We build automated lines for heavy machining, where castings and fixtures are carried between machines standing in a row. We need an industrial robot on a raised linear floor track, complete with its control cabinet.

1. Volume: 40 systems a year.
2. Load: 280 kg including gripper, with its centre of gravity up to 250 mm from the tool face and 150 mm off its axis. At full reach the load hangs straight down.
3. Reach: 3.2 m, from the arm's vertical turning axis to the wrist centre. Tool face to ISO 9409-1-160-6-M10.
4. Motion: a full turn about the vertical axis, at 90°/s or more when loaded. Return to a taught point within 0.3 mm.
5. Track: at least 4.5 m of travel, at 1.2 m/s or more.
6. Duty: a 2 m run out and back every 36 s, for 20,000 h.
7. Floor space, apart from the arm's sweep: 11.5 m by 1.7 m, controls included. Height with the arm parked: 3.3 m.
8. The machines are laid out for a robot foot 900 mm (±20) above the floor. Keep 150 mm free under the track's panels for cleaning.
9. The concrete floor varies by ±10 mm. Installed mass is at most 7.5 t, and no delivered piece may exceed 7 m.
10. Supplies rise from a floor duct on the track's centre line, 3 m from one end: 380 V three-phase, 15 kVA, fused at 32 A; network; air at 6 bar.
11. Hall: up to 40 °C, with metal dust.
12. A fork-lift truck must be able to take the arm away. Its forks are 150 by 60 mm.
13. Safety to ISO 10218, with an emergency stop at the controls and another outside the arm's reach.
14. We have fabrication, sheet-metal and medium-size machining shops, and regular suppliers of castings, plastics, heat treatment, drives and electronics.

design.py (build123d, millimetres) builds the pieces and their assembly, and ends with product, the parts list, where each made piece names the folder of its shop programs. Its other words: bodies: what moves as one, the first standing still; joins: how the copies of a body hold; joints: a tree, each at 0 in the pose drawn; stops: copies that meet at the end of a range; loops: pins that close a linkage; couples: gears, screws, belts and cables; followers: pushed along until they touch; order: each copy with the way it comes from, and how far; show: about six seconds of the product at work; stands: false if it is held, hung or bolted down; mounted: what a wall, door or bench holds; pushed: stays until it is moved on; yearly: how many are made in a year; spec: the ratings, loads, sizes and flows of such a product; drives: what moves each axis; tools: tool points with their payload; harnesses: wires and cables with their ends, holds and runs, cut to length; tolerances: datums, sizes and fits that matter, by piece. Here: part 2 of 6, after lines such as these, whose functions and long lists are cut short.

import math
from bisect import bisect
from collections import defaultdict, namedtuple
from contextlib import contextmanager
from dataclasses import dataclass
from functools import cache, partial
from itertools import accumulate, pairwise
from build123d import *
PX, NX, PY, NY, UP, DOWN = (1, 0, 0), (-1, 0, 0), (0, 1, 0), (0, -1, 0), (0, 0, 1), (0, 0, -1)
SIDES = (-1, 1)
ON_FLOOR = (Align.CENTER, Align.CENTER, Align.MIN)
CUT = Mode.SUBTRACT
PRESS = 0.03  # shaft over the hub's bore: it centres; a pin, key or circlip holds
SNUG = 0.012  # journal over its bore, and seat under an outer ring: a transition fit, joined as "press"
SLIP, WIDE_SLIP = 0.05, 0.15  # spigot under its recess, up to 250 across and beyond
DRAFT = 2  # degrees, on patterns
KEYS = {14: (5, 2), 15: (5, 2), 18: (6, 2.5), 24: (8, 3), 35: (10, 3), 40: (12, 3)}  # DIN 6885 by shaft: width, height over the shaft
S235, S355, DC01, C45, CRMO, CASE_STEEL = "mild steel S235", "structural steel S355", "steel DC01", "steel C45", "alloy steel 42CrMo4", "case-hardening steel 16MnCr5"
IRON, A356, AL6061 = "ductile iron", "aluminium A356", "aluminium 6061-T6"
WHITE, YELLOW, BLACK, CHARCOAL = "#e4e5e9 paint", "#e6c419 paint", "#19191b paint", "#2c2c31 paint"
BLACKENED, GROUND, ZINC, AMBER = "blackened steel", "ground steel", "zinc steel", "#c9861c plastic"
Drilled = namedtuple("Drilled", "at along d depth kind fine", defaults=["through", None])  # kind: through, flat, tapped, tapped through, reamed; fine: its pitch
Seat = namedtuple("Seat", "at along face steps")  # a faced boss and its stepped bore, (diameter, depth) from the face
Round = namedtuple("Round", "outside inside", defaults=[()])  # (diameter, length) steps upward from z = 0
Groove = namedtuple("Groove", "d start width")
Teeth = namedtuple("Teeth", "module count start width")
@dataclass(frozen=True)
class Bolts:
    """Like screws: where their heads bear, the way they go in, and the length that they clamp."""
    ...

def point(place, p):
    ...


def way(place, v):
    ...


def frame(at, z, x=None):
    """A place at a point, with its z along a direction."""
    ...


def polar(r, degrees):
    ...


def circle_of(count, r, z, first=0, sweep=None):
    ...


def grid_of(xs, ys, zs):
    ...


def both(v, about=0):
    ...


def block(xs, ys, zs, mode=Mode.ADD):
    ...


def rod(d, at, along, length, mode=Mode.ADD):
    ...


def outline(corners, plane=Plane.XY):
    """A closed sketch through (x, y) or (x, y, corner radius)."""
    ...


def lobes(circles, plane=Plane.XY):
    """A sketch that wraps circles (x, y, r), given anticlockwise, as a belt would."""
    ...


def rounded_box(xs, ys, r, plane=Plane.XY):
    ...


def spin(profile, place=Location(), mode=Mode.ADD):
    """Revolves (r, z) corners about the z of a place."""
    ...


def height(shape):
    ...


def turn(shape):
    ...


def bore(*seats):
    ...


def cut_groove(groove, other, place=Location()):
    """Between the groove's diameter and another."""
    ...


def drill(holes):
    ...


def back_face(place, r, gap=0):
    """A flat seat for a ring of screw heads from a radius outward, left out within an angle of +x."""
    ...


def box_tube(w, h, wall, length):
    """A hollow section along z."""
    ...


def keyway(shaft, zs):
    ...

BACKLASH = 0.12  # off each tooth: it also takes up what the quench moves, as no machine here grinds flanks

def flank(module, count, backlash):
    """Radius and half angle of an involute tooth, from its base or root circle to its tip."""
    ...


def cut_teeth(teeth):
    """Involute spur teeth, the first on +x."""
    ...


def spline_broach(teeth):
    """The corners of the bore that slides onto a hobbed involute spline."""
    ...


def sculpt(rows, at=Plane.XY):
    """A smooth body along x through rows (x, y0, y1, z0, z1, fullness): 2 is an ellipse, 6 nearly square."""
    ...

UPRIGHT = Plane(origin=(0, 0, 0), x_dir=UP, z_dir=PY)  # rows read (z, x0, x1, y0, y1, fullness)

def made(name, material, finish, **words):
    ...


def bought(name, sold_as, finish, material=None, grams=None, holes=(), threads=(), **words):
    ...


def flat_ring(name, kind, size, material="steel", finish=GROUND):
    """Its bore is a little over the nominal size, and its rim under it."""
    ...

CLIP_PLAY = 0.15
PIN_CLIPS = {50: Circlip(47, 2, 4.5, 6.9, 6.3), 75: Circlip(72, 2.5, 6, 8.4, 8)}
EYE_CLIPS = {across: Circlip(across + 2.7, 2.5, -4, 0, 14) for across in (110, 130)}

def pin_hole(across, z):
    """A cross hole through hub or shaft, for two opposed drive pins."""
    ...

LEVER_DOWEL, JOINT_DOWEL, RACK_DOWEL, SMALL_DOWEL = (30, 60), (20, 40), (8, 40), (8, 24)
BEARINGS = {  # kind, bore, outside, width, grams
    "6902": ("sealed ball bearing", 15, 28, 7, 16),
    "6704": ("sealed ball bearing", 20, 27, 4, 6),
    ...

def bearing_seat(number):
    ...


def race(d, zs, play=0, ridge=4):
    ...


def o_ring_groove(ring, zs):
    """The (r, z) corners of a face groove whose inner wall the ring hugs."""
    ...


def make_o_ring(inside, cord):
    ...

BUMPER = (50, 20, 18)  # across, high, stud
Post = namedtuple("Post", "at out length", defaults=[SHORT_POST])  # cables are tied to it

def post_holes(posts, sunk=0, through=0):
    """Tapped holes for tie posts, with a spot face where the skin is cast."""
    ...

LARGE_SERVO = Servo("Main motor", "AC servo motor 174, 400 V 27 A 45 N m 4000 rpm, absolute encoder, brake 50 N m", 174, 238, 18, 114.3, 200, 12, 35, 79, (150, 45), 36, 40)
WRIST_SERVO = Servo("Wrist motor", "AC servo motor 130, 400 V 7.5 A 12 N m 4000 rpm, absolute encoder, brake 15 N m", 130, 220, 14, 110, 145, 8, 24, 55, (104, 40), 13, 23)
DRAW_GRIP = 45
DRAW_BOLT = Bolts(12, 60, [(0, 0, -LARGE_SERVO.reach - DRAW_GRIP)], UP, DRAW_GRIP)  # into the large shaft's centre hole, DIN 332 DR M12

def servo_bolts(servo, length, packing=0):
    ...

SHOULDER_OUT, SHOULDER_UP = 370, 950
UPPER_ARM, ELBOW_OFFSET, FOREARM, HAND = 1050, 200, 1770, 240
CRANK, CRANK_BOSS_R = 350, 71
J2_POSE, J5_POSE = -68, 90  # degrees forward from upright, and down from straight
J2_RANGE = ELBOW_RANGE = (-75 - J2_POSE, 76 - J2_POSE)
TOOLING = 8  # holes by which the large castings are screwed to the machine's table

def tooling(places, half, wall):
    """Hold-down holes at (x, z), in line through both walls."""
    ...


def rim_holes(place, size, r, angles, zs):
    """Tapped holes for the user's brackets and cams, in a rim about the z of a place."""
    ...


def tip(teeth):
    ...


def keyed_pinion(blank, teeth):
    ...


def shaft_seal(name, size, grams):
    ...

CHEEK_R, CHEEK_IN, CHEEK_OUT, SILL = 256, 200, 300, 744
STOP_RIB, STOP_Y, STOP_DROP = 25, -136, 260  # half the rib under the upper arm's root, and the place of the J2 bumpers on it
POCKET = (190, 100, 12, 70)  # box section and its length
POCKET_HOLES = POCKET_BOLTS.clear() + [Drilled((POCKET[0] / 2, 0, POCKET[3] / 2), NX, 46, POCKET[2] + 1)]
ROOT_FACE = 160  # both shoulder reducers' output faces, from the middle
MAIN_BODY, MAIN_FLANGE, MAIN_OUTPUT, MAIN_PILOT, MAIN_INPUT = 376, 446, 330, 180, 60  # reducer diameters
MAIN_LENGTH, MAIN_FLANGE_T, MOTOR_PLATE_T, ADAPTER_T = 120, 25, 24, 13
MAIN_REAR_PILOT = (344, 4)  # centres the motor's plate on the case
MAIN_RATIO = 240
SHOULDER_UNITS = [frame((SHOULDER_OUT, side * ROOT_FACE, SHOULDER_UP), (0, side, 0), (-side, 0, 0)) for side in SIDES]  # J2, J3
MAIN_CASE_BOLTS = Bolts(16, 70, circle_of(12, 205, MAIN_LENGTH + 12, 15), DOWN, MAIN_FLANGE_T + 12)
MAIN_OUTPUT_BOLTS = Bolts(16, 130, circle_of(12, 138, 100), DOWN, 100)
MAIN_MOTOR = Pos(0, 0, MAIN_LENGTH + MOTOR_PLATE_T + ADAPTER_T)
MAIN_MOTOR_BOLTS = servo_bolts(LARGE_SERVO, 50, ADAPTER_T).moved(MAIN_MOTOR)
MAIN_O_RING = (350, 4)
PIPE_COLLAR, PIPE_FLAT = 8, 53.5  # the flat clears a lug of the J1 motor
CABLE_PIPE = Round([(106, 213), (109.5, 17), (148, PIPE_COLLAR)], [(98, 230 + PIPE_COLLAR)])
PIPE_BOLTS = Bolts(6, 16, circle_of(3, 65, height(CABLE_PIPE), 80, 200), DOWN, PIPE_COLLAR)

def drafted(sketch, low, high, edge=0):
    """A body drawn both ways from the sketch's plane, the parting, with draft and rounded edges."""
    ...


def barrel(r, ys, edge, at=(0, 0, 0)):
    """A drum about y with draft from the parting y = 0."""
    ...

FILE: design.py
@made("Cable pipe", "acetal (POM)", "black plastic")
def make_cable_pipe():  # keeps the harness off the reducer's sleeve
    with BuildPart() as pipe:
        turn(CABLE_PIPE)
        block((PIPE_FLAT, 80), both(60), both(PIPE_COLLAR + 1, height(CABLE_PIPE)), CUT)
        drill(PIPE_BOLTS.clear())
    return pipe.part


@made("Fork pocket", S355, BLACK)
def make_fork_pocket():
    with BuildPart() as pocket:
        box_tube(*POCKET)
        drill(POCKET_HOLES)
    return pocket.part


MAIN_REDUCER = f"cycloidal reducer 900N, {MAIN_RATIO}:1, 9000 N m, with main bearings and seal"


@bought("Shoulder reducer case", MAIN_REDUCER, BLACK, "steel", 44000)
def make_shoulder_reducer_case():
    under = MAIN_LENGTH - MAIN_FLANGE_T
    with BuildPart() as case:
        spin([*race(MAIN_OUTPUT, (3, MAIN_LENGTH), SLIP), (MAIN_FLANGE / 2, MAIN_LENGTH), (MAIN_FLANGE / 2, under), ((MAIN_BODY - WIDE_SLIP) / 2, under), ((MAIN_BODY - WIDE_SLIP) / 2, 3, 2)])
        spin([(MAIN_OUTPUT / 2 + SLIP, 0), ((MAIN_REAR_PILOT[0] - SLIP) / 2, 0), ((MAIN_REAR_PILOT[0] - SLIP) / 2, MAIN_REAR_PILOT[1], 1), (MAIN_OUTPUT / 2 + SLIP, MAIN_REAR_PILOT[1])], MOTOR_PLATE_AT)
        spin(o_ring_groove(MAIN_O_RING, (MAIN_LENGTH - 3.1, MAIN_LENGTH)), mode=CUT)
        drill(MAIN_CASE_BOLTS.clear())
    return case.part


@bought("Shoulder reducer output", MAIN_REDUCER, BLACKENED, "steel", 70000)
def make_shoulder_reducer_output():
    top, pilot, room = MAIN_LENGTH - 2, (MAIN_PILOT - SLIP) / 2, MAIN_INPUT / 2 + SLIP
    with BuildPart() as output:
        spin([(0, -8), (pilot, -8, 1), (pilot, 0), (MAIN_OUTPUT / 2, 0), *race(MAIN_OUTPUT, (3, MAIN_LENGTH))[1:-1], (MAIN_OUTPUT / 2, top), (room, top), (room, 19.9), (0, 19.9)])
        drill(MAIN_OUTPUT_BOLTS.clear(18))
    return output.part


@bought("Shoulder reducer input", MAIN_REDUCER, GROUND, "steel", 1800)
def make_shoulder_reducer_input():  # comes loose with the reducer; a draw bolt pulls the floor of its bore against the motor's shaft
    nose, floor = 20, MAIN_MOTOR.position.Z - LARGE_SERVO.reach
    with BuildPart() as gear:
        rod(MAIN_INPUT, (0, 0, nose), UP, MAIN_LENGTH)
        rod(LARGE_SERVO.shaft, (0, 0, floor), UP, LARGE_SERVO.reach, CUT)
        chamfer(gear.edges().group_by(Axis.Z)[0] + gear.edges().group_by(Axis.Z)[-1], 1)
        keyway(LARGE_SERVO.shaft, (floor, floor + LARGE_SERVO.reach))
        drill(DRAW_BOLT.moved(MAIN_MOTOR).clear(floor - DRAW_GRIP - nose))
    return gear.part


bought("Shoulder O-ring", "O-ring {} x {} NBR".format(*MAIN_O_RING), "black rubber", "rubber NBR", 17)(partial(make_o_ring, *MAIN_O_RING))
MOTOR_PLATE_AT = Pos(0, 0, MAIN_LENGTH)
MOTOR_PLATE_PORTS = [Drilled(p, DOWN, 8, MOTOR_PLATE_T, "tapped through") for p in circle_of(2, 142, MOTOR_PLATE_T, 60)]  # grease in and out
MOTOR_PLATE_SEAT = Seat((0, 0, 0), UP, 0, [(130, MOTOR_PLATE_T + 0.5)])
MOTOR_PLATE_REGISTER = (Groove(MAIN_REAR_PILOT[0], 0, MAIN_REAR_PILOT[1] + 1), 302)
MOTOR_PLATE_HOLES = (MAIN_CASE_BOLTS.moved(MOTOR_PLATE_AT.inverse()).clear(12, end=12) + MAIN_MOTOR_BOLTS.moved(MOTOR_PLATE_AT.inverse()).tapped(MOTOR_PLATE_T)
                     + MOTOR_PLATE_PORTS)


@made("Shoulder plate", S355, YELLOW)
def make_shoulder_plate():
    with BuildPart() as plate:
        Cylinder(MAIN_FLANGE / 2, MOTOR_PLATE_T, align=ON_FLOOR)
        bore(MOTOR_PLATE_SEAT)
        cut_groove(*MOTOR_PLATE_REGISTER)
        drill(MOTOR_PLATE_HOLES)
    return plate.part


ADAPTER = Round([(MOTOR_PLATE_SEAT.steps[0][0] - SLIP, 8), (256, ADAPTER_T)], [(LARGE_SERVO.pilot, 8 + ADAPTER_T)])
ADAPTER_AT = MAIN_MOTOR * Pos(0, 0, -height(ADAPTER))
ADAPTER_HOLES = MAIN_MOTOR_BOLTS.moved(ADAPTER_AT.inverse()).clear(start=LARGE_SERVO.flange)


@made("Adapter ring", C45, BLACKENED)
def make_adapter_ring():
    return turned_piece(ADAPTER, ADAPTER_HOLES)


def turned_piece(shape, holes=(), teeth=None):
    with BuildPart() as piece:
        turn(shape)
        if teeth:
            cut_teeth(teeth)
        drill(holes)
    return piece.part


# ---------------------------------------------------------------- upper arm, crank and link: origin on J2, arm along z

ROOT_R, ROOT_GAP, RING_FACE = 230, (-112, 72), 115
ROOT_WALL = ROOT_FACE + ROOT_GAP[0]
ELBOW_R, ELBOW_GAP, ELBOW_FACE = 102, 100, 170
ARM_SKIN = [(-20, 14, 205, -150, 106, 5), (200, 14, 228, -154, 110, 5), (420, 13, 238, -156, 112, 5), (700, -10, 184, -160, 146, 5), (900, -42, 134, -164, 163, 5),
            (UPPER_ARM, -88, 94, -164, 164, 5)]
ARM_ROOM = [(150, 44, 200, -108, 68, 4), (300, 30, 216, -139, 95, 4.5), (420, 29, 222, -140, 96, 4.5), (700, 8, 167, -144, 129, 4.5), (820, 10, 136, -130, 125, 4),
            (930, 30, 100, -80, 80, 3)]
ROOT_WINDOW = [(-300, -300), (260, -300), (205, -130), (180, -95, 20), (196, 40, 80), (190, 200, 30), (-20, 256), (-300, 256)]  # the link's way between the cheeks
ELBOW_WINDOW = [(-150, 660), (60, 680, 30), (60, 850, 40), (200, 880), (200, 1200), (-150, 1200)]
ARM_UNIT, CRANK_UNIT = (Pos(-SHOULDER_OUT, 0, -SHOULDER_UP) * unit for unit in SHOULDER_UNITS)
ROOT_SEAT = Seat((0, -ROOT_FACE, 0), PY, 2 * ROOT_R - 22, [(MAIN_PILOT, ROOT_FACE + ROOT_GAP[0] + 2)])
RING_SEAT = Seat((0, RING_FACE, 0), NY, 2 * ROOT_R - 20, [(bearing_seat("25025"), BEARINGS["25025"][3]), (294, RING_FACE - ROOT_GAP[1] + 2)])
ELBOW_SEATS = [Seat((0, side * ELBOW_FACE, UPPER_ARM), (0, -side, 0), 2 * ELBOW_R - 22, [(bearing_seat("33212"), ELBOW_FACE - ELBOW_GAP + 2)]) for side in SIDES]
CAP_SPIGOT, ELBOW_SHIM = 13, (90, 110, 1)  # the shims are picked to preload the taper bearings
ELBOW_CAP = Round([(ELBOW_SHIM[1] - 0.25, CAP_SPIGOT), (156, 14)], [(96, 5), (0, CAP_SPIGOT + 9)])
ELBOW_CAPS = [frame((0, side * (ELBOW_FACE - CAP_SPIGOT), UPPER_ARM), (0, side, 0)) for side in SIDES]
ELBOW_CAP_BOLTS = Bolts(8, 20, circle_of(6, 67, CAP_SPIGOT + 6), DOWN, 6)
ELBOW_PORT = Drilled((0, 0, height(ELBOW_CAP)), DOWN, 8, ELBOW_CAP.inside[1][1], "tapped through")  # the old grease leaves under the seal's lip, which faces outward
ELBOW_CAP_HOLES = [*ELBOW_CAP_BOLTS.clear(8), ELBOW_PORT]
ARM_TOOLING = tooling(((-170, -100), (100, -175), (-140, 140), (78, 940), (20, 905)), ELBOW_FACE, 100)
ARM_SLOT = (both(26, 88), (480, 730))  # where the wrist's cables leave the arm
ARM_POSTS = {"root": Post((62, ROOT_GAP[0], 165), PY), "arm": Post((88, 154, 820), PY)}
LINK_ENDS = {"Crank pin": ("22215", 96, 0), "Link pin": ("22310", 78, UPPER_ARM)}  # bearing, radius of the eye, its place on the link
LINK_HALF, LINK_FLAT, LINK_LAND = 28, 82, (48.5, 150)  # half the eyes' thickness; half across the lower eye's flats; half width and end of the land under the upper eye
# At both ends of the elbow's swing the link closes on the upper arm, and meets one of two bumpers, with its flat or its land
LINK_STOPS = [(ELBOW_RANGE[0], LINK_FLAT, 338), (ELBOW_RANGE[1], LINK_LAND[0], 590)]  # angle, half the link's width there, height
ARM_BUMPERS = [Post((half + BUMPER[1] - CRANK * math.cos(math.radians(angle + J2_POSE)), 0, z), NX) for angle, half, z in LINK_STOPS]
BUMPER_WALL = 34
ROOT_LUG = [(STOP_RIB + BUMPER[1], -200), (STOP_RIB + BUMPER[1], -274, 4), (78, -267, 20), (150, -165)]  # as it meets its J2 bumper
ARM_GREASE = Drilled(point(Rot(0, 20, 0), (ROOT_R - 2, RING_FACE - BEARINGS["25025"][3] / 2, 0)), way(Rot(0, 20, 0), NX), 8, 10, "tapped")  # for the crossed roller
ARM_TAPS = (rim_holes(ARM_UNIT, 6, ROOT_R - 3, range(-94, -50, 12), [-ROOT_WALL / 2])
            + [Drilled((x, -ROOT_FACE - 2, z), PY, 8, 10, "tapped") for x, z in ((105, 765), (45, 800), (55, 690))])
ARM_HOLES = ([Drilled(bumper.at, PX, 10, BUMPER_WALL + 2, "tapped through") for bumper in ARM_BUMPERS] + [ARM_GREASE, Drilled(*ARM_GREASE[:2], 6.5, 74), *ARM_TAPS]
             + MAIN_OUTPUT_BOLTS.moved(ARM_UNIT).tapped(ROOT_WALL) + [h for cap in ELBOW_CAPS for h in ELBOW_CAP_BOLTS.moved(cap).tapped()]
             + post_holes({"arm": ARM_POSTS["arm"]}, 6) + [Drilled(point(Pos(0, -ROOT_WALL, 0), ARM_POSTS["root"].at), PY, 8, ROOT_WALL, "tapped through")])


@cache
def upper_arm_skin():
    with BuildPart() as skin:
        add(sculpt(ARM_SKIN, UPRIGHT))
        barrel(ROOT_R, (-ROOT_FACE, RING_FACE), 7)
        barrel(ELBOW_R, both(ELBOW_FACE), 7, (0, 0, UPPER_ARM))
        for side, limit in zip(SIDES, J2_RANGE):
            lug = outline([(side * x, *rest) for x, *rest in ROOT_LUG], Plane.XZ.offset(-ROOT_GAP[0]))
            extrude(Rot(0, -limit - J2_POSE, 0) * lug, ROOT_WALL - 1, taper=DRAFT / 1.5)
        for (x, _, z), *_ in ARM_BUMPERS:
            add(drafted(rounded_box((x, x + 25), both(30, z), 4, Plane.XZ), -30, 30))
    return skin.part


@cache
def upper_arm_room():
    with BuildPart() as room:
        add(sculpt(ARM_ROOM, UPRIGHT))
        for (x, _, z), *_ in ARM_BUMPERS:
            extrude(rounded_box((x - 20, x + BUMPER_WALL), both(20, z), 8, Plane.XZ), ELBOW_FACE, both=True, mode=CUT)
        extrude(outline(ROOT_WINDOW, Plane.XZ.offset(-ROOT_GAP[1])), ROOT_GAP[1] - ROOT_GAP[0])
        extrude(outline(ELBOW_WINDOW, Plane.XZ), ELBOW_GAP, both=True)
        extrude(rounded_box(*ARM_SLOT, 25, Plane.XZ), -ELBOW_FACE)
    return room.part


@made("Upper arm", IRON, YELLOW)
def make_upper_arm():
    with BuildPart() as arm:
        add(upper_arm_skin())
        add(upper_arm_room(), mode=CUT)
        bore(ROOT_SEAT, RING_SEAT, *ELBOW_SEATS)
        drill(ARM_TOOLING + ARM_HOLES)
    return arm.part


@made("Elbow cap", C45, BLACKENED)
def make_elbow_cap():
    return turned_piece(ELBOW_CAP, ELBOW_CAP_HOLES)


ELBOW_PIN_D, LINK_PIN_D = 70, BEARINGS["22310"][1]
ELBOW_SHOULDER = ELBOW_FACE - CAP_SPIGOT - ELBOW_SHIM[2] - BEARINGS["33212"][3]
ELBOW_JOURNAL = (BEARINGS["33212"][1] + SNUG, 40)
LUG_IN, LUG_OUT, LEVER_T = 36, 70, 25  # the forearm's two lugs, and the levers on them
ELBOW_PILOT = (ELBOW_PIN_D - 1, ELBOW_SHOULDER - LUG_OUT - LEVER_T)  # leads the chilled pin through levers and lugs, and then centres a spacer
ELBOW_PIN = Round([ELBOW_JOURNAL, ELBOW_PILOT, (ELBOW_PIN_D + PRESS, 2 * (LUG_OUT + LEVER_T) - 0.4), ELBOW_PILOT, ELBOW_JOURNAL])
ELBOW_SEAL = (80, 110, 12)
ELBOW_SPACER = Round(*([(d, ELBOW_PILOT[1])] for d in (ELBOW_SEAL[0], ELBOW_PILOT[0] + 2 * SLIP)))
CRANK_PIN_D, CRANK_PIN_FLOOR, PIN_HEAD = BEARINGS["22215"][1], 150, (14, 4)  # the head: over the pin, thick
PIN_SIZES = {"Crank pin": (CRANK_PIN_D, BEARINGS["22215"][3] / 2 + CRANK_PIN_FLOOR), "Link pin": (LINK_PIN_D, 2 * (LUG_OUT + LEVER_T))}  # across, grip
PIN_GROOVES = {name: Groove(PIN_CLIPS[d].groove, PIN_HEAD[1] + grip + 0.3, PIN_CLIPS[d].t + CLIP_PLAY) for name, (d, grip) in PIN_SIZES.items()}
LINK_PINS = {name: Round([(d + PIN_HEAD[0], PIN_HEAD[1]), (d + PRESS, grip + 7)]) for name, (d, grip) in PIN_SIZES.items()}
CRANK_SPACER = Round(*([(CRANK_PIN_D + over, LUG_IN - BEARINGS["22215"][3] / 2)] for over in (PIN_HEAD[0], 0.5)))
# Both of the link's bearings align themselves, so a collar on each lever spacer keeps it from rolling about its length; they fit either way round
COLLAR_D, COLLAR_GAP, LEVER_SPACER_L = 130, 0.5, LUG_OUT - BEARINGS["22310"][3] / 2
SPACER_NECK = (LINK_PIN_D + PIN_HEAD[0], LINK_HALF + COLLAR_GAP - BEARINGS["22310"][3] / 2)
LEVER_SPACER = Round([SPACER_NECK, (COLLAR_D, LEVER_SPACER_L - 2 * SPACER_NECK[1]), SPACER_NECK], [(LINK_PIN_D + 0.5, LEVER_SPACER_L)])
shaft_seal("Elbow seal", ELBOW_SEAL, 55)


@made("Elbow pin", CRMO, GROUND)
def make_elbow_pin():
    return turned_piece(ELBOW_PIN)


def make_link_pin(name):
    with BuildPart() as pin:
        turn(LINK_PINS[name])
        cut_groove(PIN_GROOVES[name], LINK_PINS[name].outside[0][0])
    return pin.part


for title in LINK_PINS:
    made(title, CRMO, BLACKENED)(partial(make_link_pin, title))
flat_ring("Elbow shim", "shim ring DIN 988", ELBOW_SHIM)


@made("Elbow spacer", C45, GROUND)
def make_elbow_spacer():
    return turned_piece(ELBOW_SPACER)


@made("Crank spacer", C45, BLACKENED)
def make_crank_spacer():
    return turned_piece(CRANK_SPACER)


@made("Lever spacer", C45, BLACKENED)
def make_lever_spacer():
    return turned_piece(LEVER_SPACER)


CRANK_IN, CRANK_BACK, CRANK_OUT = RING_FACE + 3, ROOT_FACE - 3, CHEEK_IN - 5
CRANK_RIB = [(CRANK_IN + 1, ROOT_R + 7, 68), (LUG_IN + 10, CRANK - 72, 44)]  # y, its edge from the axis, half width
# A deep rim round the reducer's case spreads the link's offset pull over the whole bolt circle
CRANK_RIM_R, CRANK_EDGE, RIM_SLOTS = MAIN_BODY / 2 + 5, 36, ((-22, 100), (18, 76), (44, 40))  # slots: degrees up from the front, width
CRANK_RIM_SIDE = [(ROOT_R, CRANK_BACK), (ROOT_R, CRANK_OUT), (-ROOT_R - 20, CRANK_OUT), (-CRANK - CRANK_BOSS_R - 3, CRANK_BACK + 8), (-CRANK - CRANK_BOSS_R - 3, CRANK_BACK)]
CRANK_HUB = (BEARINGS["25025"][1] + SNUG, RING_FACE - BEARINGS["25025"][3])  # diameter, y of its end
CRANK_SHIM = (250, 272, 1)  # picked so that upper arm and crank just fill the width measured between the two reducers
CRANK_COLLAR = CRANK_SHIM[1]
CRANK_SEAT = Seat((0, ROOT_FACE, 0), NY, 350, [(MAIN_PILOT, ROOT_FACE - CRANK_HUB[1] + 5)])
CRANK_PIN_SEAT = Seat((-CRANK, LUG_IN, 0), PY, 2 * CRANK_BOSS_R - 8, [(CRANK_PIN_D, CRANK_PIN_FLOOR - LUG_IN + 1)])
CRANK_PIN_RELIEF = Seat((-CRANK, CRANK_OUT - 6, 0), NY, 0, [(100, CRANK_OUT - 6 - CRANK_PIN_FLOOR)])
CRANK_TOOLING = [Drilled((x, CRANK_OUT, z), NY, TOOLING, CRANK_OUT - CRANK_IN) for x, z in (polar(r, side * a) for r, a in ((211, 66), (211, 107), (216, 148), (310, 164)) for side in SIDES)]
CRANK_HOLES = MAIN_OUTPUT_BOLTS.moved(CRANK_UNIT).tapped(ROOT_FACE - RING_FACE)
flat_ring("Crank shim", "laminated shim ring", CRANK_SHIM)


@cache
def crank_skin():
    shape = lobes([(0, 0, ROOT_R), (-CRANK, 0, CRANK_BOSS_R + 3)], Plane.XZ.offset(-CRANK_BACK))
    with BuildPart() as skin:
        extrude(-shape.faces()[0], CRANK_OUT - CRANK_BACK, taper=DRAFT)
        extrude(outline(CRANK_RIM_SIDE), ROOT_R, both=True, mode=Mode.INTERSECT)
        spin([(0, CRANK_BACK), (CRANK_RIM_R, CRANK_BACK, 8), (CRANK_RIM_R + 2, CRANK_OUT), (0, CRANK_OUT)], frame((0, 0, 0), PY), CUT)
        with BuildSketch(Plane.XZ.offset(-CRANK_OUT)) as hollow:
            add(lobes([(0, 0, ROOT_R - CRANK_EDGE), (-CRANK, 0, CRANK_BOSS_R - CRANK_EDGE + 9)]))
            Circle(ROOT_R + 8, mode=CUT)
            fillet(hollow.vertices().group_by(Axis.X)[-1], 12)
        extrude(hollow.sketch, CRANK_OUT - CRANK_BACK - 12, taper=DRAFT, mode=CUT)
        for angle, width in RIM_SLOTS:
            slot = [(CRANK_OUT, -width / 2 - 2), (CRANK_OUT, width / 2 + 2), (ROOT_FACE + 5, width / 2, 5), (ROOT_FACE + 5, -width / 2, 5)]
            extrude(Rot(0, -angle, 0) * outline(slot, Plane.YZ), ROOT_R, mode=CUT)
        extrude(shape, CRANK_BACK - CRANK_IN, taper=DRAFT)
        spin([(0, LUG_IN), (CRANK_BOSS_R - 4, LUG_IN), (CRANK_BOSS_R, CRANK_IN + 1), (0, CRANK_IN + 1)], frame((-CRANK, 0, 0), PY))
        loft([rounded_box((-CRANK, -edge), both(half), 16, Plane.XZ.offset(-y)) for y, edge, half in CRANK_RIB])
        rod(CRANK_SEAT.face, CRANK_SEAT.at, NY, 5)
    return skin.part


@made("Crank", IRON, YELLOW)
def make_crank():
    with BuildPart() as crank:
        add(crank_skin())
        rod(CRANK_COLLAR, (0, RING_FACE + CRANK_SHIM[2], 0), PY, 8)
        rod(CRANK_HUB[0], (0, CRANK_HUB[1], 0), PY, 30)
        bore(CRANK_SEAT, CRANK_PIN_SEAT, CRANK_PIN_RELIEF)
        drill(CRANK_TOOLING + CRANK_HOLES)
    return crank.part


LINK_SKIN = [(30, -52, 52, -22, 22, 3.5), (170, -36, 36, -21, 21, 3.5), (UPPER_ARM / 2, -36, 36, -24, 24, 3.5), (UPPER_ARM - 170, -36, 36, -21, 21, 3.5),
             (UPPER_ARM - 30, -52, 52, -22, 22, 3.5)]
EYE_NOSES = [(0, 145, 40), (0, UPPER_ARM - 110, 40)]  # each eye tapers into the shank, as far as this circle
LINK_SEATS = [Seat((0, LINK_HALF, z), NY, 2 * min(r, LINK_FLAT) - 8, [(bearing_seat(number), LINK_HALF + BEARINGS[number][3] / 2), (BEARINGS[number][2] - 12, 2 * LINK_HALF + 1)])
              for number, r, z in LINK_ENDS.values()]
EYE_GROOVES = [Groove(EYE_CLIPS[across].groove, width / 2, EYE_CLIPS[across].t + CLIP_PLAY) for across, width in (BEARINGS[end[0]][2:4] for end in LINK_ENDS.values())]
LINK_TOOLING = [Drilled((0, LINK_HALF, z), NY, TOOLING, 2 * LINK_HALF) for z in both(UPPER_ARM / 2 - 110, UPPER_ARM / 2)]


@cache
def link_skin():
    with BuildSketch(Plane.XZ) as eyes:
        for (_, r, z), nose in zip(LINK_ENDS.values(), EYE_NOSES):
            add(lobes([(0, z, r), nose]))
        add(rounded_box(both(LINK_LAND[0]), (UPPER_ARM - LINK_LAND[1], UPPER_ARM), 8))
        Rectangle(2 * LINK_FLAT, 3 * UPPER_ARM, mode=Mode.INTERSECT)
        fillet(eyes.vertices().filter_by(lambda v: abs(v.X) > LINK_FLAT - 0.1), 30)
    with BuildPart() as skin:
        add(sculpt(LINK_SKIN, UPRIGHT))
        for eye in eyes.faces():
            add(drafted(Plane.XZ * eye, -LINK_HALF, LINK_HALF, 3))
    return skin.part


@made("Link", IRON, YELLOW)
def make_link():
    with BuildPart() as link:
        add(link_skin())
        bore(*LINK_SEATS)
        for groove, z in zip(EYE_GROOVES, (0, UPPER_ARM)):
            cut_groove(groove, 0, frame((0, 0, z), PY))
        drill(LINK_TOOLING)
    return link.part


# ---------------------------------------------------------------- forearm: origin on J4 above the elbow, x along it

GEARBOX_FACE, GEARBOX_FLOOR, GEARBOX_LID_T = -150, -56, 22
MID_FLANGE_X, MID_FLANGE_D, MID_SPIGOT, EXTENSION_FLANGE = 965, 300, 160, 20
J4_CASE_X, J4_FACE_X, J4_CASE_D = 1365, 1445, 292
REAR_WHEEL, REAR_PINION = Teeth(2.5, 72, 0, 18), Teeth(2.5, 36, 0, 18)
REAR_CENTRES = REAR_WHEEL.module * (REAR_WHEEL.count + REAR_PINION.count) / 2
WRIST_DRIVES = {"J4": (90, -80), "J6": (0, -102), "J5": (180, -133)}  # where the motor stands round the axis from +y; x of its gears' rear faces
FOREARM_SKIN = [(GEARBOX_FLOOR - 30, -150, 150, -102, 160, 2.6), (60, -128, 128, -98, 138, 2.6), (240, -96, 96, -92, 98, 2.3), (420, -90, 90, -90, 90, 2),
                (800, -90, 90, -90, 90, 2), (MID_FLANGE_X - 20, -96, 96, -96, 96, 2)]
FOREARM_ROOM = [(-28, -118, 118, -80, 128, 2.6), (60, -108, 108, -78, 118, 2.6), (240, -78, 78, -74, 80, 2.3), (420, -73, 73, -73, 73, 2), (800, -73, 73, -73, 73, 2),
                (MID_FLANGE_X + 10, -73, 73, -73, 73, 2)]
LEVER_DOWEL_X = -104
DOWEL_SEAT = LEVER_DOWEL[0] - PRESS  # P7
LUG_OUTLINE = [(GEARBOX_FACE + 2, -ELBOW_OFFSET - 66, 55), (78, -ELBOW_OFFSET - 76, 74), (82, -125, 60), (215, -30), (GEARBOX_FACE + 2, -30)]
FOREARM_PAD = ((430, 760), both(24), 93)  # flat for a dress pack on each side


def along_x(x, y=0):
    return frame((x, y, 0), PX)


def gearbox_lobes(wall):
    wheel, pinion = tip(REAR_WHEEL) / 2 + 4 + wall * 0.8, WRIST_SERVO.pilot / 2 + 1 + wall
    return [(0, 0, wheel), *((*polar(REAR_CENTRES, a), pinion) for a in (0, 90, 180))]


GEARBOX_WALL, GEARBOX_PAD = 22, 215
GEARBOX_LID = along_x(GEARBOX_FACE - GEARBOX_LID_T)
GEARBOX_BOLTS = Bolts(8, 30, [(side * x, y, 9) for side in SIDES for x, y in ((35, -100), (110, -78), (203, 0), (115, 115))] + [(0, 203, 9)], UP, GEARBOX_LID_T - 9)
LID_DOWELS = [(172, 58), (-72, -89)]  # reamed through the lid while a mandrel centres it on J4
WRIST_MOTORS = {axis: GEARBOX_LID * frame((*polar(REAR_CENTRES, angle), 0), DOWN, NX) for axis, (angle, _) in WRIST_DRIVES.items()}
WRIST_MOTOR_BOLTS = [servo_bolts(WRIST_SERVO, 30).moved(place) for place in WRIST_MOTORS.values()]
MID_BOLTS = Bolts(12, 40, circle_of(12, 127, EXTENSION_FLANGE, 15), DOWN, EXTENSION_FLANGE).moved(along_x(MID_FLANGE_X))

J4_CASE_BOLTS = Bolts(10, 35, circle_of(12, 118, -EXTENSION_FLANGE, 15), UP, EXTENSION_FLANGE).moved(along_x(J4_CASE_X))
J4_BEARING_X = GEARBOX_FLOOR + 2
J4_BEARING_SEAT = Seat((GEARBOX_FLOOR, 0, 0), PX, 0, [(bearing_seat("6915"), 2 + BEARINGS["6915"][3])])
MID_SEAT = Seat((MID_FLANGE_X, 0, 0), NX, MID_FLANGE_D, [(MID_SPIGOT, 8)])
LUG_SEATS = [Seat((x, side * LUG_OUT, -ELBOW_OFFSET), (0, -side, 0), face, [(d, LUG_OUT - LUG_IN + 2)]) for side in SIDES
             for x, face, d in ((0, 124, ELBOW_PIN_D), (LEVER_DOWEL_X, 80, DOWEL_SEAT))]
LEVERS = [frame((0, side * LUG_OUT, -ELBOW_OFFSET), (0, side, 0)) for side in SIDES]
LEVER_BOLTS = Bolts(12, 40, grid_of([LEVER_DOWEL_X + 20], both(24), [12]) + grid_of([35], both(35), [12]), DOWN, 12)
J4_PASSAGE = 94
FOREARM_TOOLING = tooling([(-70, -145), (-66, -252)], LUG_OUT, LUG_OUT - LUG_IN) + tooling([(460, 0), (730, 0)], FOREARM_PAD[2], 22)
FLANGE_TOOLING = [Drilled((MID_FLANGE_X + 4, *polar(141, angle)), NX, TOOLING, 36) for angle in (-45, -90, -135)]
FOREARM_POSTS = {"forearm": Post(point(Pos(-105, REAR_CENTRES, 0), (0, *polar(76, -45))), (0, *polar(1, -45)))}
OUTLET, OUTLET_AT = (50, 50, 40), frame((-102, GEARBOX_PAD, 0), PY)
OUTLET_BOLTS = Bolts(6, 12, grid_of(both(31), both(16), [3]), DOWN, 3, True)
FOREARM_HOLES = (OUTLET_BOLTS.moved(OUTLET_AT).tapped() + [Drilled(point(GEARBOX_LID, (*at, GEARBOX_LID_T)), PX, SMALL_DOWEL[0], 17, "reamed") for at in LID_DOWELS]
                 + GEARBOX_BOLTS.moved(GEARBOX_LID).tapped() + MID_BOLTS.tapped(34) + post_holes(FOREARM_POSTS, through=GEARBOX_WALL)
                 + [h for lever in LEVERS for h in LEVER_BOLTS.moved(lever).tapped(LUG_OUT - LUG_IN)])


@cache
def forearm_skin():
    with BuildPart() as skin:
        extrude(lobes(gearbox_lobes(GEARBOX_WALL), Plane.YZ.offset(GEARBOX_FACE)), GEARBOX_FLOOR - GEARBOX_FACE + 4)
        loft([lobes(gearbox_lobes(GEARBOX_WALL), Plane.YZ.offset(GEARBOX_FLOOR + 4)),
              lobes([(0.5 * y, 0.5 * z, 0.5 * r) for y, z, r in gearbox_lobes(GEARBOX_WALL)], Plane.YZ.offset(110))])
        add(sculpt(FOREARM_SKIN))
        spin([(0, 0), (MID_FLANGE_D / 2, 0), (MID_FLANGE_D / 2, -28, 5), (104, -33, 20), (84, -110), (0, -110)], along_x(MID_FLANGE_X))
        add(drafted(outline(LUG_OUTLINE, Plane.XZ), 3 - LUG_OUT, LUG_OUT - 3))
        add(drafted(rounded_box(*FOREARM_PAD[:2], 20, Plane.XZ), -FOREARM_PAD[2], FOREARM_PAD[2]))
        add(drafted(rounded_box((GEARBOX_FACE + 1, GEARBOX_FLOOR), both(38), 16, Plane.XZ), -GEARBOX_PAD, GEARBOX_PAD))
        for seat in LUG_SEATS:
            rod(seat.face, seat.at, seat.along, 5)
        spin([(0, 0), (9, 0), (14, 4), (0, 4)], frame(*FOREARM_POSTS["forearm"][:2]), CUT)
    return skin.part


@cache
def forearm_room():
    with BuildPart() as room:
        extrude(lobes(gearbox_lobes(0), Plane.YZ.offset(GEARBOX_FLOOR)), GEARBOX_FACE - GEARBOX_FLOOR - 10)
        fillet(room.edges().group_by(Axis.X)[-1], 4)
        rod(J4_PASSAGE, (GEARBOX_FLOOR - 5, 0, 0), PX, 50)
        add(sculpt(FOREARM_ROOM))
        extrude(outline([(-450, -300), (250, -300), (250, -112), (GEARBOX_FACE, -122), (-450, -122)], Plane.XZ), LUG_IN, both=True)
    return room.part


@made("Forearm", A356, YELLOW)
def make_forearm():
    with BuildPart() as forearm:
        add(forearm_skin())
        add(forearm_room(), mode=CUT)
        bore(J4_BEARING_SEAT, MID_SEAT, *LUG_SEATS)
        drill(FOREARM_TOOLING + FLANGE_TOOLING + FOREARM_HOLES)
    return forearm.part


@bought("Tool outlet", "tool connection box with M12 socket, 8-pole, and air outlet G1/4", BLACK, "aluminium", 260)
def make_tool_outlet():
    with BuildPart() as outlet:
        extrude(rounded_box(both(OUTLET[0] / 2), both(OUTLET[1] / 2), 5), OUTLET[2])
        extrude(rounded_box(both(OUTLET[0] / 2 + 13), both(OUTLET[1] / 2), 4), OUTLET_BOLTS.grip)
        for x in both(14):
            rod(16, (x, -OUTLET[1] / 2, OUTLET[2] / 2), NY, 12)
            rod(11, (x, -OUTLET[1] / 2, OUTLET[2] / 2), NY, 12, CUT)
        drill(OUTLET_BOLTS.clear())
    return outlet.part


LEVER_SEATS = [Seat((x, 0, LEVER_T), DOWN, 0, [(d, LEVER_T + 0.5)]) for x, d in ((0, ELBOW_PIN_D), (-CRANK, LINK_PIN_D), (LEVER_DOWEL_X, DOWEL_SEAT))]
LEVER_TOOLING = [Drilled((x, y, LEVER_T), DOWN, TOOLING, LEVER_T) for x, y in ((-55, 48), (-55, -48), (-280, 0))]
LEVER_HOLES = LEVER_BOLTS.clear(LEVER_T - LEVER_BOLTS.grip)


@made("Elbow lever", S355, YELLOW)
def make_elbow_lever():  # a piece of its own, so that the forearm fits the router
    with BuildPart() as lever:
        extrude(lobes([(0, 0, 72), (-CRANK, 0, 56)]), LEVER_T)
        bore(*LEVER_SEATS)
        drill(LEVER_TOOLING + LEVER_HOLES)
    return lever.part


LID_SEATS = [Seat((0, 0, GEARBOX_LID_T), DOWN, 0, [(bearing_seat("6806"), BEARINGS["6806"][3]), (38, 12)]),
             *(Seat((*polar(REAR_CENTRES, angle), GEARBOX_LID_T), DOWN, 0, [(WRIST_SERVO.pilot, GEARBOX_LID_T + 0.5)]) for angle, _ in WRIST_DRIVES.values())]
LID_PORTS = [Drilled((x, -68, 0), UP, 8, GEARBOX_LID_T, "tapped through") for x in both(20)]
LID_HOLES = (GEARBOX_BOLTS.clear(9) + [h for bolts in WRIST_MOTOR_BOLTS for h in bolts.moved(GEARBOX_LID.inverse()).tapped(GEARBOX_LID_T)] + LID_PORTS
             + [Drilled((*at, GEARBOX_LID_T), DOWN, SMALL_DOWEL[0], GEARBOX_LID_T + 2, "reamed") for at in LID_DOWELS])
LID_LOBES = gearbox_lobes(GEARBOX_WALL + 3)


@made("Gearbox lid", AL6061, YELLOW)
def make_gearbox_lid():
    with BuildPart() as lid:
        extrude(lobes(LID_LOBES), GEARBOX_LID_T)
        bore(*LID_SEATS)
        drill(LID_HOLES)
    return lid.part


EXTENSION_L, EXTENSION_D, EXTENSION_BORE, NOSE_D = J4_CASE_X - MID_FLANGE_X, 172, 142, 264
EXTENSION_AT = along_x(MID_FLANGE_X)
EXTENSION_SKIN = [(0, 0), (MID_FLANGE_D / 2, 0), (MID_FLANGE_D / 2, 22), (EXTENSION_D / 2, 27, 22), (EXTENSION_D / 2, EXTENSION_L - 27, 20),
                  (NOSE_D / 2, EXTENSION_L - 22), (NOSE_D / 2, EXTENSION_L), (0, EXTENSION_L)]
FUNNEL = (34, 300, 362, 18)  # leads the J4 shaft to the reducer's input: throat radius, start, end, wall along the axis
EXTENSION_ROOM = [(0, 0), (EXTENSION_BORE / 2, 0), (EXTENSION_BORE / 2, FUNNEL[1]), (FUNNEL[0], FUNNEL[2] - 12, 6), (FUNNEL[0], FUNNEL[2], 2), (FUNNEL[0] + 8, FUNNEL[2], 3),
                  (EXTENSION_BORE / 2, FUNNEL[1] + FUNNEL[3], 5), (EXTENSION_BORE / 2, EXTENSION_L), (0, EXTENSION_L)]
EXTENSION_SEATS = [Seat((0, 0, z), into, face, [(MID_SPIGOT, 8)]) for z, into, face in ((0, UP, MID_FLANGE_D), (EXTENSION_L, DOWN, NOSE_D))]
EXTENSION_HOLES = [h for bolts in (MID_BOLTS, J4_CASE_BOLTS) for h in bolts.moved(EXTENSION_AT.inverse()).clear()]
EXTENSION_BACKS = [(frame(seat.at, seat.along) * Pos(0, 0, EXTENSION_FLANGE), r) for seat, r in zip(EXTENSION_SEATS, (115, 108))]
CENTRING_RING = Round([(MID_SPIGOT - 0.2, 15.6)], [(EXTENSION_BORE, 15.6)])


def extension_skin():
    with BuildPart() as skin:
        spin(EXTENSION_SKIN)
    return skin.part


def extension_room():
    with BuildPart() as room:
        spin(EXTENSION_ROOM)
    return room.part


@made("Forearm extension", A356, YELLOW)
def make_forearm_extension():
    with BuildPart() as extension:
        add(extension_skin())
        add(extension_room(), mode=CUT)
        bore(*EXTENSION_SEATS)
        for seat in EXTENSION_BACKS:
            back_face(*seat)
        drill(EXTENSION_HOLES)
    return extension.part


@made("Centring ring", C45, BLACKENED)
def make_centring_ring():
    return turned_piece(CENTRING_RING)


# Three shafts, one inside the other: J4 outermost, then J6, then J5. Each is pressed and pinned in its gear at the rear, and the spline welded
# to its front end slides into the wrist. Two steady bearings centre each inner shaft in the next: they run to 2000 rpm, and would whirl at 3700
Shaft = namedtuple("Shaft", "stock wall seat x0 x1 ends pin")  # ends: lengths of the gear's seat and of the spline; pin: from the rear end
J4_SHAFT = Shaft(60.3, 4, 59.5, -68, J4_CASE_X + 4, (48, 34), 41)
J6_SHAFT = Shaft(40, 4, 39.5, -112, FOREARM - 306, (42, 32), 5)
J5_SHAFT = Shaft(20, 5, 19.5, -159, FOREARM - 273, (44, 32), 21)
SPLINE_MODULE, SPLINE_SPIGOT, SPLINE_NECK, SHAFT_NOSE = 1, 15, 10, (0.3, 3)  # the fillet weld lies in the neck
STEADY_XS, STEADY_GRIP = (480, 1100), 0.3  # the tyre over the tube's bore
STEADIES = {"J6": ("6708", J4_SHAFT), "J5": ("6704", J6_SHAFT)}
J4_WHEEL_BLANK = Round([(tip(REAR_WHEEL), 18), (82, 8), (75 + SNUG, 17), (73, 15)], [(bearing_seat("6810"), 7), (62, 5), (J4_SHAFT.seat, 46)])
J6_WHEEL_BLANK = Round([(54, 10), (tip(REAR_WHEEL), 18), (54, 4), (50 + SNUG, 9)], [(J6_SHAFT.seat, 41)])
J5_WHEEL_BLANK = Round([(30 + SNUG, 9), (33, 17), (tip(REAR_WHEEL), 18)], [(J5_SHAFT.seat, 44)])
Gear = namedtuple("Gear", "blank teeth hub pin", defaults=[0, 0])  # if it is pinned: its hub's diameter, and the pins' height
J4_WHEEL = Gear(J4_WHEEL_BLANK, REAR_WHEEL, 73, 53)
J6_WHEEL = Gear(J6_WHEEL_BLANK, REAR_WHEEL._replace(start=10), 54, 5)
J5_WHEEL = Gear(J5_WHEEL_BLANK, REAR_WHEEL._replace(start=26), 33, 21)
PINION_X = GEARBOX_FACE - GEARBOX_LID_T + 7


def shaft_spline(shaft):
    return Teeth(SPLINE_MODULE, int(shaft.stock / SPLINE_MODULE) - 2, SPLINE_SPIGOT + SPLINE_NECK, shaft.ends[1])


def tube_length(shaft):
    return shaft.x1 - shaft.x0 - shaft.ends[1] - SPLINE_NECK


def shaft_line(shaft):
    """The (r, z) line to which it is ground."""
    length, seat, r = tube_length(shaft), (shaft.seat + PRESS) / 2, (tip(shaft_spline(shaft)) - SLIP) / 2
    return [(seat, 0), (seat, shaft.ends[0]), (r, shaft.ends[0]), (r, length - SHAFT_NOSE[1]), (r - SHAFT_NOSE[0], length)]


def shaft_bore(shaft):
    return shaft.stock - 2 * shaft.wall


def long_shaft(shaft):
    with BuildPart() as tube:
        spin([*shaft_line(shaft), *((shaft_bore(shaft) / 2, z) for z in (tube_length(shaft), 0))])
        drill(pin_hole(shaft.stock, shaft.pin))
    return tube.part


def spline_blank(shaft):
    teeth = shaft_spline(shaft)
    outside = [(shaft_bore(shaft) - 0.2, SPLINE_SPIGOT), (tip(teeth) - 5 * teeth.module, SPLINE_NECK), (tip(teeth) - SLIP, teeth.width)]
    return Round(outside, [(round(shaft_bore(shaft)) - 7, teeth.start + teeth.width)] * (shaft is not J5_SHAFT))


def make_spline(shaft):
    return turned_piece(spline_blank(shaft), teeth=shaft_spline(shaft))


for title, size in (("J4 spline", J4_SHAFT), ("J5 spline", J5_SHAFT), ("J6 spline", J6_SHAFT)):
    made(title, CRMO, GROUND)(partial(make_spline, size))


def make_steady_tyre(number, across):
    """Its lips keep it on the bearing, and its sloping ends lead it into the tube."""
    r, width, out = BEARINGS[number][2] / 2, BEARINGS[number][3], across / 2
    with BuildPart() as tyre:
        spin([(r, 0), (r - 1, 0), (r - 1, -2), (out - 1, -2), (out, 0), (out, width), (out - 1, width + 2), (r - 1, width + 2), (r - 1, width), (r, width)])
    return tyre.part


for code, round_it in STEADIES.values():
    size = round(shaft_bore(round_it) + STEADY_GRIP, 1)
    bought(f"Steady tyre {code}", f"rubber damping ring for a bearing, {BEARINGS[code][2]} x {size:g}", "black rubber", "rubber NBR", 3)(partial(make_steady_tyre, code, size))


def pinned_gear(gear):
    return turned_piece(gear.blank, pin_hole(gear.hub, gear.pin), gear.teeth)


def rear_pinion(axis):
    """Blank and teeth of a wrist motor's pinion, whose hub reaches to its wheel's plane."""
    hub = WRIST_DRIVES[axis][1] - PINION_X
    return Round([(42, hub), (tip(REAR_PINION), REAR_PINION.width)], [(WRIST_SERVO.shaft, hub + REAR_PINION.width)]), REAR_PINION._replace(start=hub)


@made("J4 shaft", CRMO, GROUND)
def make_j4_shaft():
    return long_shaft(J4_SHAFT)


@made("J5 shaft", CRMO, GROUND)
def make_j5_shaft():
    return long_shaft(J5_SHAFT)


@made("J6 shaft", CRMO, GROUND)
def make_j6_shaft():
    return long_shaft(J6_SHAFT)


@made("J4 gear", CASE_STEEL, GROUND)
def make_j4_gear():
    return pinned_gear(J4_WHEEL)


@made("J5 gear", CASE_STEEL, GROUND)
def make_j5_gear():
    return pinned_gear(J5_WHEEL)


@made("J6 gear", CASE_STEEL, GROUND)
def make_j6_gear():
    return pinned_gear(J6_WHEEL)


@made("J4 pinion", CASE_STEEL, GROUND)
def make_j4_pinion():
    return keyed_pinion(*rear_pinion("J4"))


@made("J5 pinion", CASE_STEEL, GROUND)
def make_j5_pinion():
    return keyed_pinion(*rear_pinion("J5"))


@made("J6 pinion", CASE_STEEL, GROUND)
def make_j6_pinion():
    return keyed_pinion(*rear_pinion("J6"))


J4_RATIO, J4_OUTPUT, J4_INPUT, J4_PILOT = 93, 270, 73, 100
J4_LENGTH = J4_FACE_X - J4_CASE_X
J4_UNIT = along_x(J4_CASE_X)
J4_REDUCER = f"hollow cycloidal reducer 160C, {J4_RATIO}:1, 1700 N m, with main bearings and seals"
J4_CASE_HOLES = J4_CASE_BOLTS.moved(J4_UNIT.inverse()).tapped()

# ---------------------------------------------------------------- wrist: origin at its centre, x along J4 (the body) or J6 (the housing)

CASE_X, BODY_X = J4_FACE_X - FOREARM, -280  # rear faces of the gear case and of the wrist body
CENTRE_GEAR, OFFSET_GEAR = Teeth(2, 45, 0, 12), Teeth(2, 35, 0, 12)
OFFSET = OFFSET_GEAR.module * (CENTRE_GEAR.count + OFFSET_GEAR.count) // 2  # the pinion shafts lie so far to the left
WRIST_BOLTS = Bolts(10, 80, circle_of(16, 122, 60, 45, 270), DOWN, 60).moved(along_x(CASE_X))
J4_OUTPUT_HOLES = WRIST_BOLTS.moved(along_x(CASE_X - J4_LENGTH).inverse()).tapped()


@bought("J4 reducer case", J4_REDUCER, BLACK, "steel", 14000, J4_CASE_HOLES)
def make_j4_reducer_case():
    spigot, hole = (MID_SPIGOT - SLIP) / 2, J4_INPUT / 2 + SLIP
    with BuildPart() as case:
        spin([(hole, -6), (spigot, -6, 1), (spigot, 0), (J4_CASE_D / 2, 0, 2), (J4_CASE_D / 2, J4_LENGTH - 3, 3), *race(J4_OUTPUT, (32, J4_LENGTH - 3), SLIP)[::-1], (hole, 32)])
        drill(J4_CASE_HOLES)
    return case.part


@bought("J4 reducer output", J4_REDUCER, BLACKENED, "steel", 15000, J4_OUTPUT_HOLES)
def make_j4_reducer_output():
    pilot, hole = (J4_PILOT - SLIP) / 2, J4_INPUT / 2 + SLIP
    with BuildPart() as output:
        spin([(J4_OUTPUT / 2, 33), *race(J4_OUTPUT, (32, J4_LENGTH - 3))[1:-1], (J4_OUTPUT / 2, J4_LENGTH), (pilot + SLIP, J4_LENGTH),
              (pilot + SLIP, J4_LENGTH - 5), (hole, J4_LENGTH - 5), *race(J4_INPUT, (33, 60), SLIP)[-2::-1]])
        drill(J4_OUTPUT_HOLES)
    return output.part


@bought("J4 reducer input", J4_REDUCER, GROUND, "steel", 1200)
def make_j4_reducer_input():
    with BuildPart() as sleeve:
        spin([(J4_INPUT / 2, -32), *race(J4_INPUT, (33, 60))[1:], (27, 60), (27, -18), (J4_INPUT / 2 - 1, -32)])
        extrude(outline(spline_broach(shaft_spline(J4_SHAFT)), Plane.XY.offset(-32)), 39, mode=CUT)
    return sleeve.part


GEAR_CASE = Round([(J4_PILOT, 4), (280, BODY_X - CASE_X)], [(61, 4), (bearing_seat("6810"), BODY_X - CASE_X)])
GEAR_CASE_AT = along_x(CASE_X - 4)
GEAR_ROOMS = [Seat((x, 0, height(GEAR_CASE)), DOWN, 0, steps) for x, steps in ((0, [(100, 37)]), (OFFSET, [(88, 3), (80, 37), (30, 40)]))]
GEAR_CASE_HOLES = WRIST_BOLTS.moved(GEAR_CASE_AT.inverse()).clear(start=60 - BODY_X + CASE_X)
GEAR_CASE_PORTS = post_holes({side: Post((side * 138, 0, 28), (side, 0, 0)) for side in (1, -1)}, 3)  # spot faces, then threads
GEAR_CASE_WAYS = [Drilled(port.at, port.along, 6.5, reach) for port, reach in zip(GEAR_CASE_PORTS[2:], (19, 89))]  # grease goes in at the side gears, and out past the centre gears


@made("Wrist gear case", AL6061, YELLOW)
def make_wrist_gear_case():
    with BuildPart() as case:
        turn(GEAR_CASE)
        bore(*GEAR_ROOMS)
        drill(GEAR_CASE_HOLES + GEAR_CASE_PORTS + GEAR_CASE_WAYS)
    return case.part


RETAINER = Round([(GEAR_ROOMS[1].steps[0][0] - 2 * SLIP, 2.8), (BEARINGS["6007"][2] - 2 * SLIP, 5.8)], [(54, 8.6)])
RETAINER_MOUTH = 45


@made("Bearing retainer", AL6061, "aluminium")
def make_bearing_retainer():  # takes the bevels' thrust off the side shafts, and locates the gear case on the wrist body
    with BuildPart() as retainer:
        turn(RETAINER)
        block((-50, 0), both(RETAINER_MOUTH / 2), (0, height(RETAINER)), CUT)
    return retainer.part


THRUST_WASHER, GEAR_WASHER, SLEEVE_WASHER = (20, 40, 1.5), (32, 54, 1.5), (70, 95, 1.5)
for title, size in (("Thrust washer", THRUST_WASHER), ("Gear washer", GEAR_WASHER), ("Sleeve washer", SLEEVE_WASHER)):
    flat_ring(title, "PTFE-lined thrust washer", size, "bronze", "bronze")
flat_ring("Gear spacer", "spacer ring", (15, 18, 5))
# A plain mouth centres the shaft before the splines meet. The J5 gear's nose carries the washer between the two
J6_CENTRE = Gear(Round([(48, 11), (50 + SNUG, 8), (54, 4), (tip(CENTRE_GEAR), 12)], [(41, 5), (36, 30)]), CENTRE_GEAR._replace(start=23))
J5_CENTRE = Gear(Round([(GEAR_WASHER[0], 3.8), (GEAR_WASHER[1], 3.2), (tip(CENTRE_GEAR), 12), (33, 5), (30 + SNUG, 8)], [(21, 5), (17, 27)]), CENTRE_GEAR._replace(start=7))
J6_SIDE = Gear(Round([(26, 4), (tip(OFFSET_GEAR), 12)], [(14, 16)]), OFFSET_GEAR._replace(start=4))
J5_SIDE = Gear(Round([(44, 3), (tip(OFFSET_GEAR), 12), (44, 11)], [(25, 3), (35, 23)]), OFFSET_GEAR._replace(start=3), 44, 20.5)  # its lip keeps the 6902 in the side shaft
J6_CENTRE_X, J6_SIDE_X, J5_SIDE_X = -337, -318, -297


def splined_gear(gear, shaft):
    with BuildPart() as wheel:
        turn(gear.blank)
        cut_teeth(gear.teeth)
        extrude(outline(spline_broach(shaft_spline(shaft))), height(gear.blank), mode=CUT)
    return wheel.part


@made("J6 centre gear", CASE_STEEL, GROUND)
def make_j6_centre_gear():
    return splined_gear(J6_CENTRE, J6_SHAFT)


@made("J5 centre gear", CASE_STEEL, GROUND)
def make_j5_centre_gear():
    return splined_gear(J5_CENTRE, J5_SHAFT)


@made("J6 side gear", CASE_STEEL, GROUND)
def make_j6_side_gear():
    with BuildPart() as gear:
        turn(J6_SIDE.blank)
        cut_teeth(J6_SIDE.teeth)
        keyway(J6_SIDE.blank.inside[0][0], (0, height(J6_SIDE.blank)))
    return gear.part


@made("J5 side gear", CASE_STEEL, GROUND)
def make_j5_side_gear():
    return pinned_gear(J5_SIDE)


# Stock bevel gears: the cone's apex at the origin, the hub's back at z = mounting
Bevel = namedtuple("Bevel", "count mate face bore hub mounting dish", defaults=[0])
BEVEL_MODULE = 2.5
J5_BEVEL_PINION, J5_BEVEL_WHEEL = Bevel(22, 56, 12, 30, 42, 84), Bevel(56, 22, 12, 24, 40, 52, 2.5)
J6_BEVEL_PINION, J6_BEVEL_WHEEL = Bevel(20, 44, 10, 15, 26, 62), Bevel(44, 20, 10, 84, 98, 40)
BEVEL_PIN = 4.5  # from the hub's back. All are pressed on; the small bores are keyed, and the pins of the large ones bear under 25 MPa


def bevel_cone(bevel):
    """Pitch angle, the toe's share of the outer cone distance, and (r, z) of a point that stands h over the pitch cone at the heel."""
    angle = math.atan2(bevel.count, bevel.mate)
    distance = BEVEL_MODULE * math.hypot(bevel.count, bevel.mate) / 2
    return angle, 1 - bevel.face / distance, lambda h: (distance * math.sin(angle) + h * math.cos(angle), distance * math.cos(angle) - h * math.sin(angle))


def make_bevel(bevel):
    angle, toe, heel = bevel_cone(bevel)
    virtual = bevel.count / math.cos(angle)
    side = [(r * math.cos(math.radians(a)) - BEVEL_MODULE * virtual / 2, r * math.sin(math.radians(a))) for r, a in flank(BEVEL_MODULE, virtual, 1.5 * BACKLASH)]
    side = [(-1.6 * BEVEL_MODULE, side[0][1]), *side]
    corners = [Vector(heel(h)[0], sign * w, heel(h)[1]) for sign, run in ((1, side), (-1, side[::-1])) for h, w in run]
    with BuildPart() as tooth:
        loft([Face(Wire.make_polygon([c * f for c in corners])) for f in (toe + 0.003, 0.997)], ruled=True)
    (r, z), rim = heel(-1.25 * BEVEL_MODULE), heel(-2.6 * BEVEL_MODULE)
    with BuildPart() as gear:
        spin([(bevel.bore / 2, toe * z + bevel.dish), *[(toe * r - 2, toe * z + bevel.dish)] * bool(bevel.dish), (toe * r, toe * z), (r, z), rim, (bevel.hub / 2, rim[1]), (bevel.hub / 2, bevel.mounting), (bevel.bore / 2, bevel.mounting)])
        with PolarLocations(0, bevel.count, 180 / bevel.count if bevel.count < bevel.mate else 0):
            add(tooth.part)
        if bevel.bore in KEYS:
            keyway(bevel.bore, (0, bevel.mounting))
        else:
            drill(pin_hole(bevel.hub, bevel.mounting - BEVEL_PIN))
    return gear.part


for title, size, weight in (("J5 bevel pinion", J5_BEVEL_PINION, 190), ("J5 bevel gear", J5_BEVEL_WHEEL, 950), ("J6 bevel pinion", J6_BEVEL_PINION, 140), ("J6 bevel gear", J6_BEVEL_WHEEL, 300)):
    bought(title, f"hardened bevel gear module {BEVEL_MODULE}, {size.count} teeth, bore {size.bore}", GROUND, "hardened steel", weight)(partial(make_bevel, size))

KEY_START = 2  # a keyseat begins so far from the end of its seat
FEATHERS = {"Side shaft key": (5, 12, 3, 2), "Cross shaft key": (6, 28, 3.5, 2.5), "Bevel gear key": (8, 20, 4, 3)}  # width, length, depth in the shaft, height over it


def feather(name, shaft, start):
    """A key and its place, in a seat of a diameter that begins at a height on the shaft."""
    _, length, depth, _ = FEATHERS[name]
    return name, frame((shaft / 2 - depth, 0, start + KEY_START + length / 2), PX, UP)


def make_key(size):
    with BuildPart() as bar:
        with BuildSketch():
            SlotOverall(size[1], size[0])
        extrude(amount=size[2] + size[3])
    return bar.part


for title, size in FEATHERS.items():
    bought(title, f"parallel key DIN6885 A {size[0]} x {sum(size[2:]):g} x {size[1]}", GROUND, C45, round(0.007 * size[0] * size[1] * sum(size[2:])))(partial(make_key, size))


def keyed_shaft(shape, keys):
    with BuildPart() as shaft:
        turn(shape)
        for name, place in keys:
            add(place * make_key(FEATHERS[name]), mode=CUT)
    return shaft.part


# The J6 pinion's 650 N bear on a needle cup of 8.1 kN, and the side gear's 430 N on a 6902 of 4.3 kN: 6500 h at rated torque and top speed
NEEDLE_CUP = (18, 24, 12)
SIDE_BEARING_XS = (J5_SIDE_X + J5_SIDE.blank.inside[1][1], -184)
J5_QUILL = Round([(35 + SNUG, 37), (41, 76), (35 + SNUG, 15), (33, 85), (30 + PRESS, 20)], [(bearing_seat("6902"), 7), (20, 214), (NEEDLE_CUP[1] - PRESS, NEEDLE_CUP[2])])
J5_QUILL_HOLES = pin_hole(35, J5_SIDE.pin - J5_SIDE.teeth.start) + pin_hole(30, BEVEL_PIN - J5_BEVEL_PINION.mounting - J5_SIDE_X)
J6_SPINDLE = Round([(14 + PRESS, 16), (15 + SNUG, 12), (NEEDLE_CUP[0] - 0.03, 228), (J6_BEVEL_PINION.bore + PRESS, 16)])
J6_SPINDLE_KEYS = [feather("Side shaft key", 14, 0), feather("Side shaft key", J6_BEVEL_PINION.bore, -J6_BEVEL_PINION.mounting - J6_SIDE_X)]


@bought("Needle cup", "drawn cup needle bearing HK1812, {} x {} x {}".format(*NEEDLE_CUP), GROUND, "bearing steel", 13)
def make_needle_cup():
    return turned_piece(Round([NEEDLE_CUP[1:]], [NEEDLE_CUP[::2]]))


@made("J5 side shaft", CRMO, GROUND)
def make_j5_side_shaft():
    return turned_piece(J5_QUILL, J5_QUILL_HOLES)


@made("J6 side shaft", CRMO, GROUND)
def make_j6_side_shaft():
    return keyed_shaft(J6_SPINDLE, J6_SPINDLE_KEYS)


def along_y(y):
    return frame((0, y, 0), PY)


# Along J5 a fixed trunnion reaches from the bevel box through the housing to the reducer's carrier. The J4 torque bends it by 51 MPa
# (120 at the peak). Six M12 screws clamp its end face to the carrier hub with 430 kN, so that the face stays shut and carries 1450 N m
# by friction; its hexagon, pressed into the hub, takes the rest of the J5 torque
BOX_R, BOX_Y = 92, (38, 128)
J5_FACE, J5_LENGTH, J5_RATIO = -62, 72, 47  # the reducer runs on toward -y
J5_UNIT = frame((0, J5_FACE, 0), NY)
J5_CARRIER, J5_PILOT, J5_BODY, J5_RING, RING_Y = 160, 100, 216, 250, (-75, -25)
TRUNNION_D, TRUNNION_BORE, TRUNNION_FLANGE, TRUNNION_SEAT = 70, 24, 154, OFFSET - 2
TRUNNION = Round([(TRUNNION_D - 0.03, 94.5), (74, 28.5), (80, 17), (TRUNNION_FLANGE - SLIP, 18)], [(TRUNNION_BORE, 139), (40, 7), (bearing_seat("6005"), 12)])
TRUNNION_AT = along_y(J5_FACE)
TRUNNION_NOTCH = (-42, 32)  # floor and half width of the pinions' room in its flange
TRUNNION_FLATS, SOCKET_DEEP, SOCKET_CORNER, HUB_FLOOR = 62, 20, 6, 13
TRUNNION_BOLTS = Bolts(10, 25, circle_of(12, 67, height(TRUNNION) - 10, -132, 264), DOWN, 8)
TRUNNION_HOLES = [h._replace(d=max(h.d, 12)) for h in TRUNNION_BOLTS.clear(10)]  # ISO 273 coarse: the flange centres it
NEEDLE_CAGE, SLEEVE_Y, SLEEVE_LIP = (TRUNNION_D, 76, 30), -40.4, 12.6
SLEEVE = Round([(J6_BEVEL_WHEEL.bore + 2 * PRESS, 72.5), (90, 7.8), (J6_BEVEL_WHEEL.bore + 2 * PRESS, 21)], [(72, SLEEVE_LIP), (NEEDLE_CAGE[1] + 0.03, 88.7)])
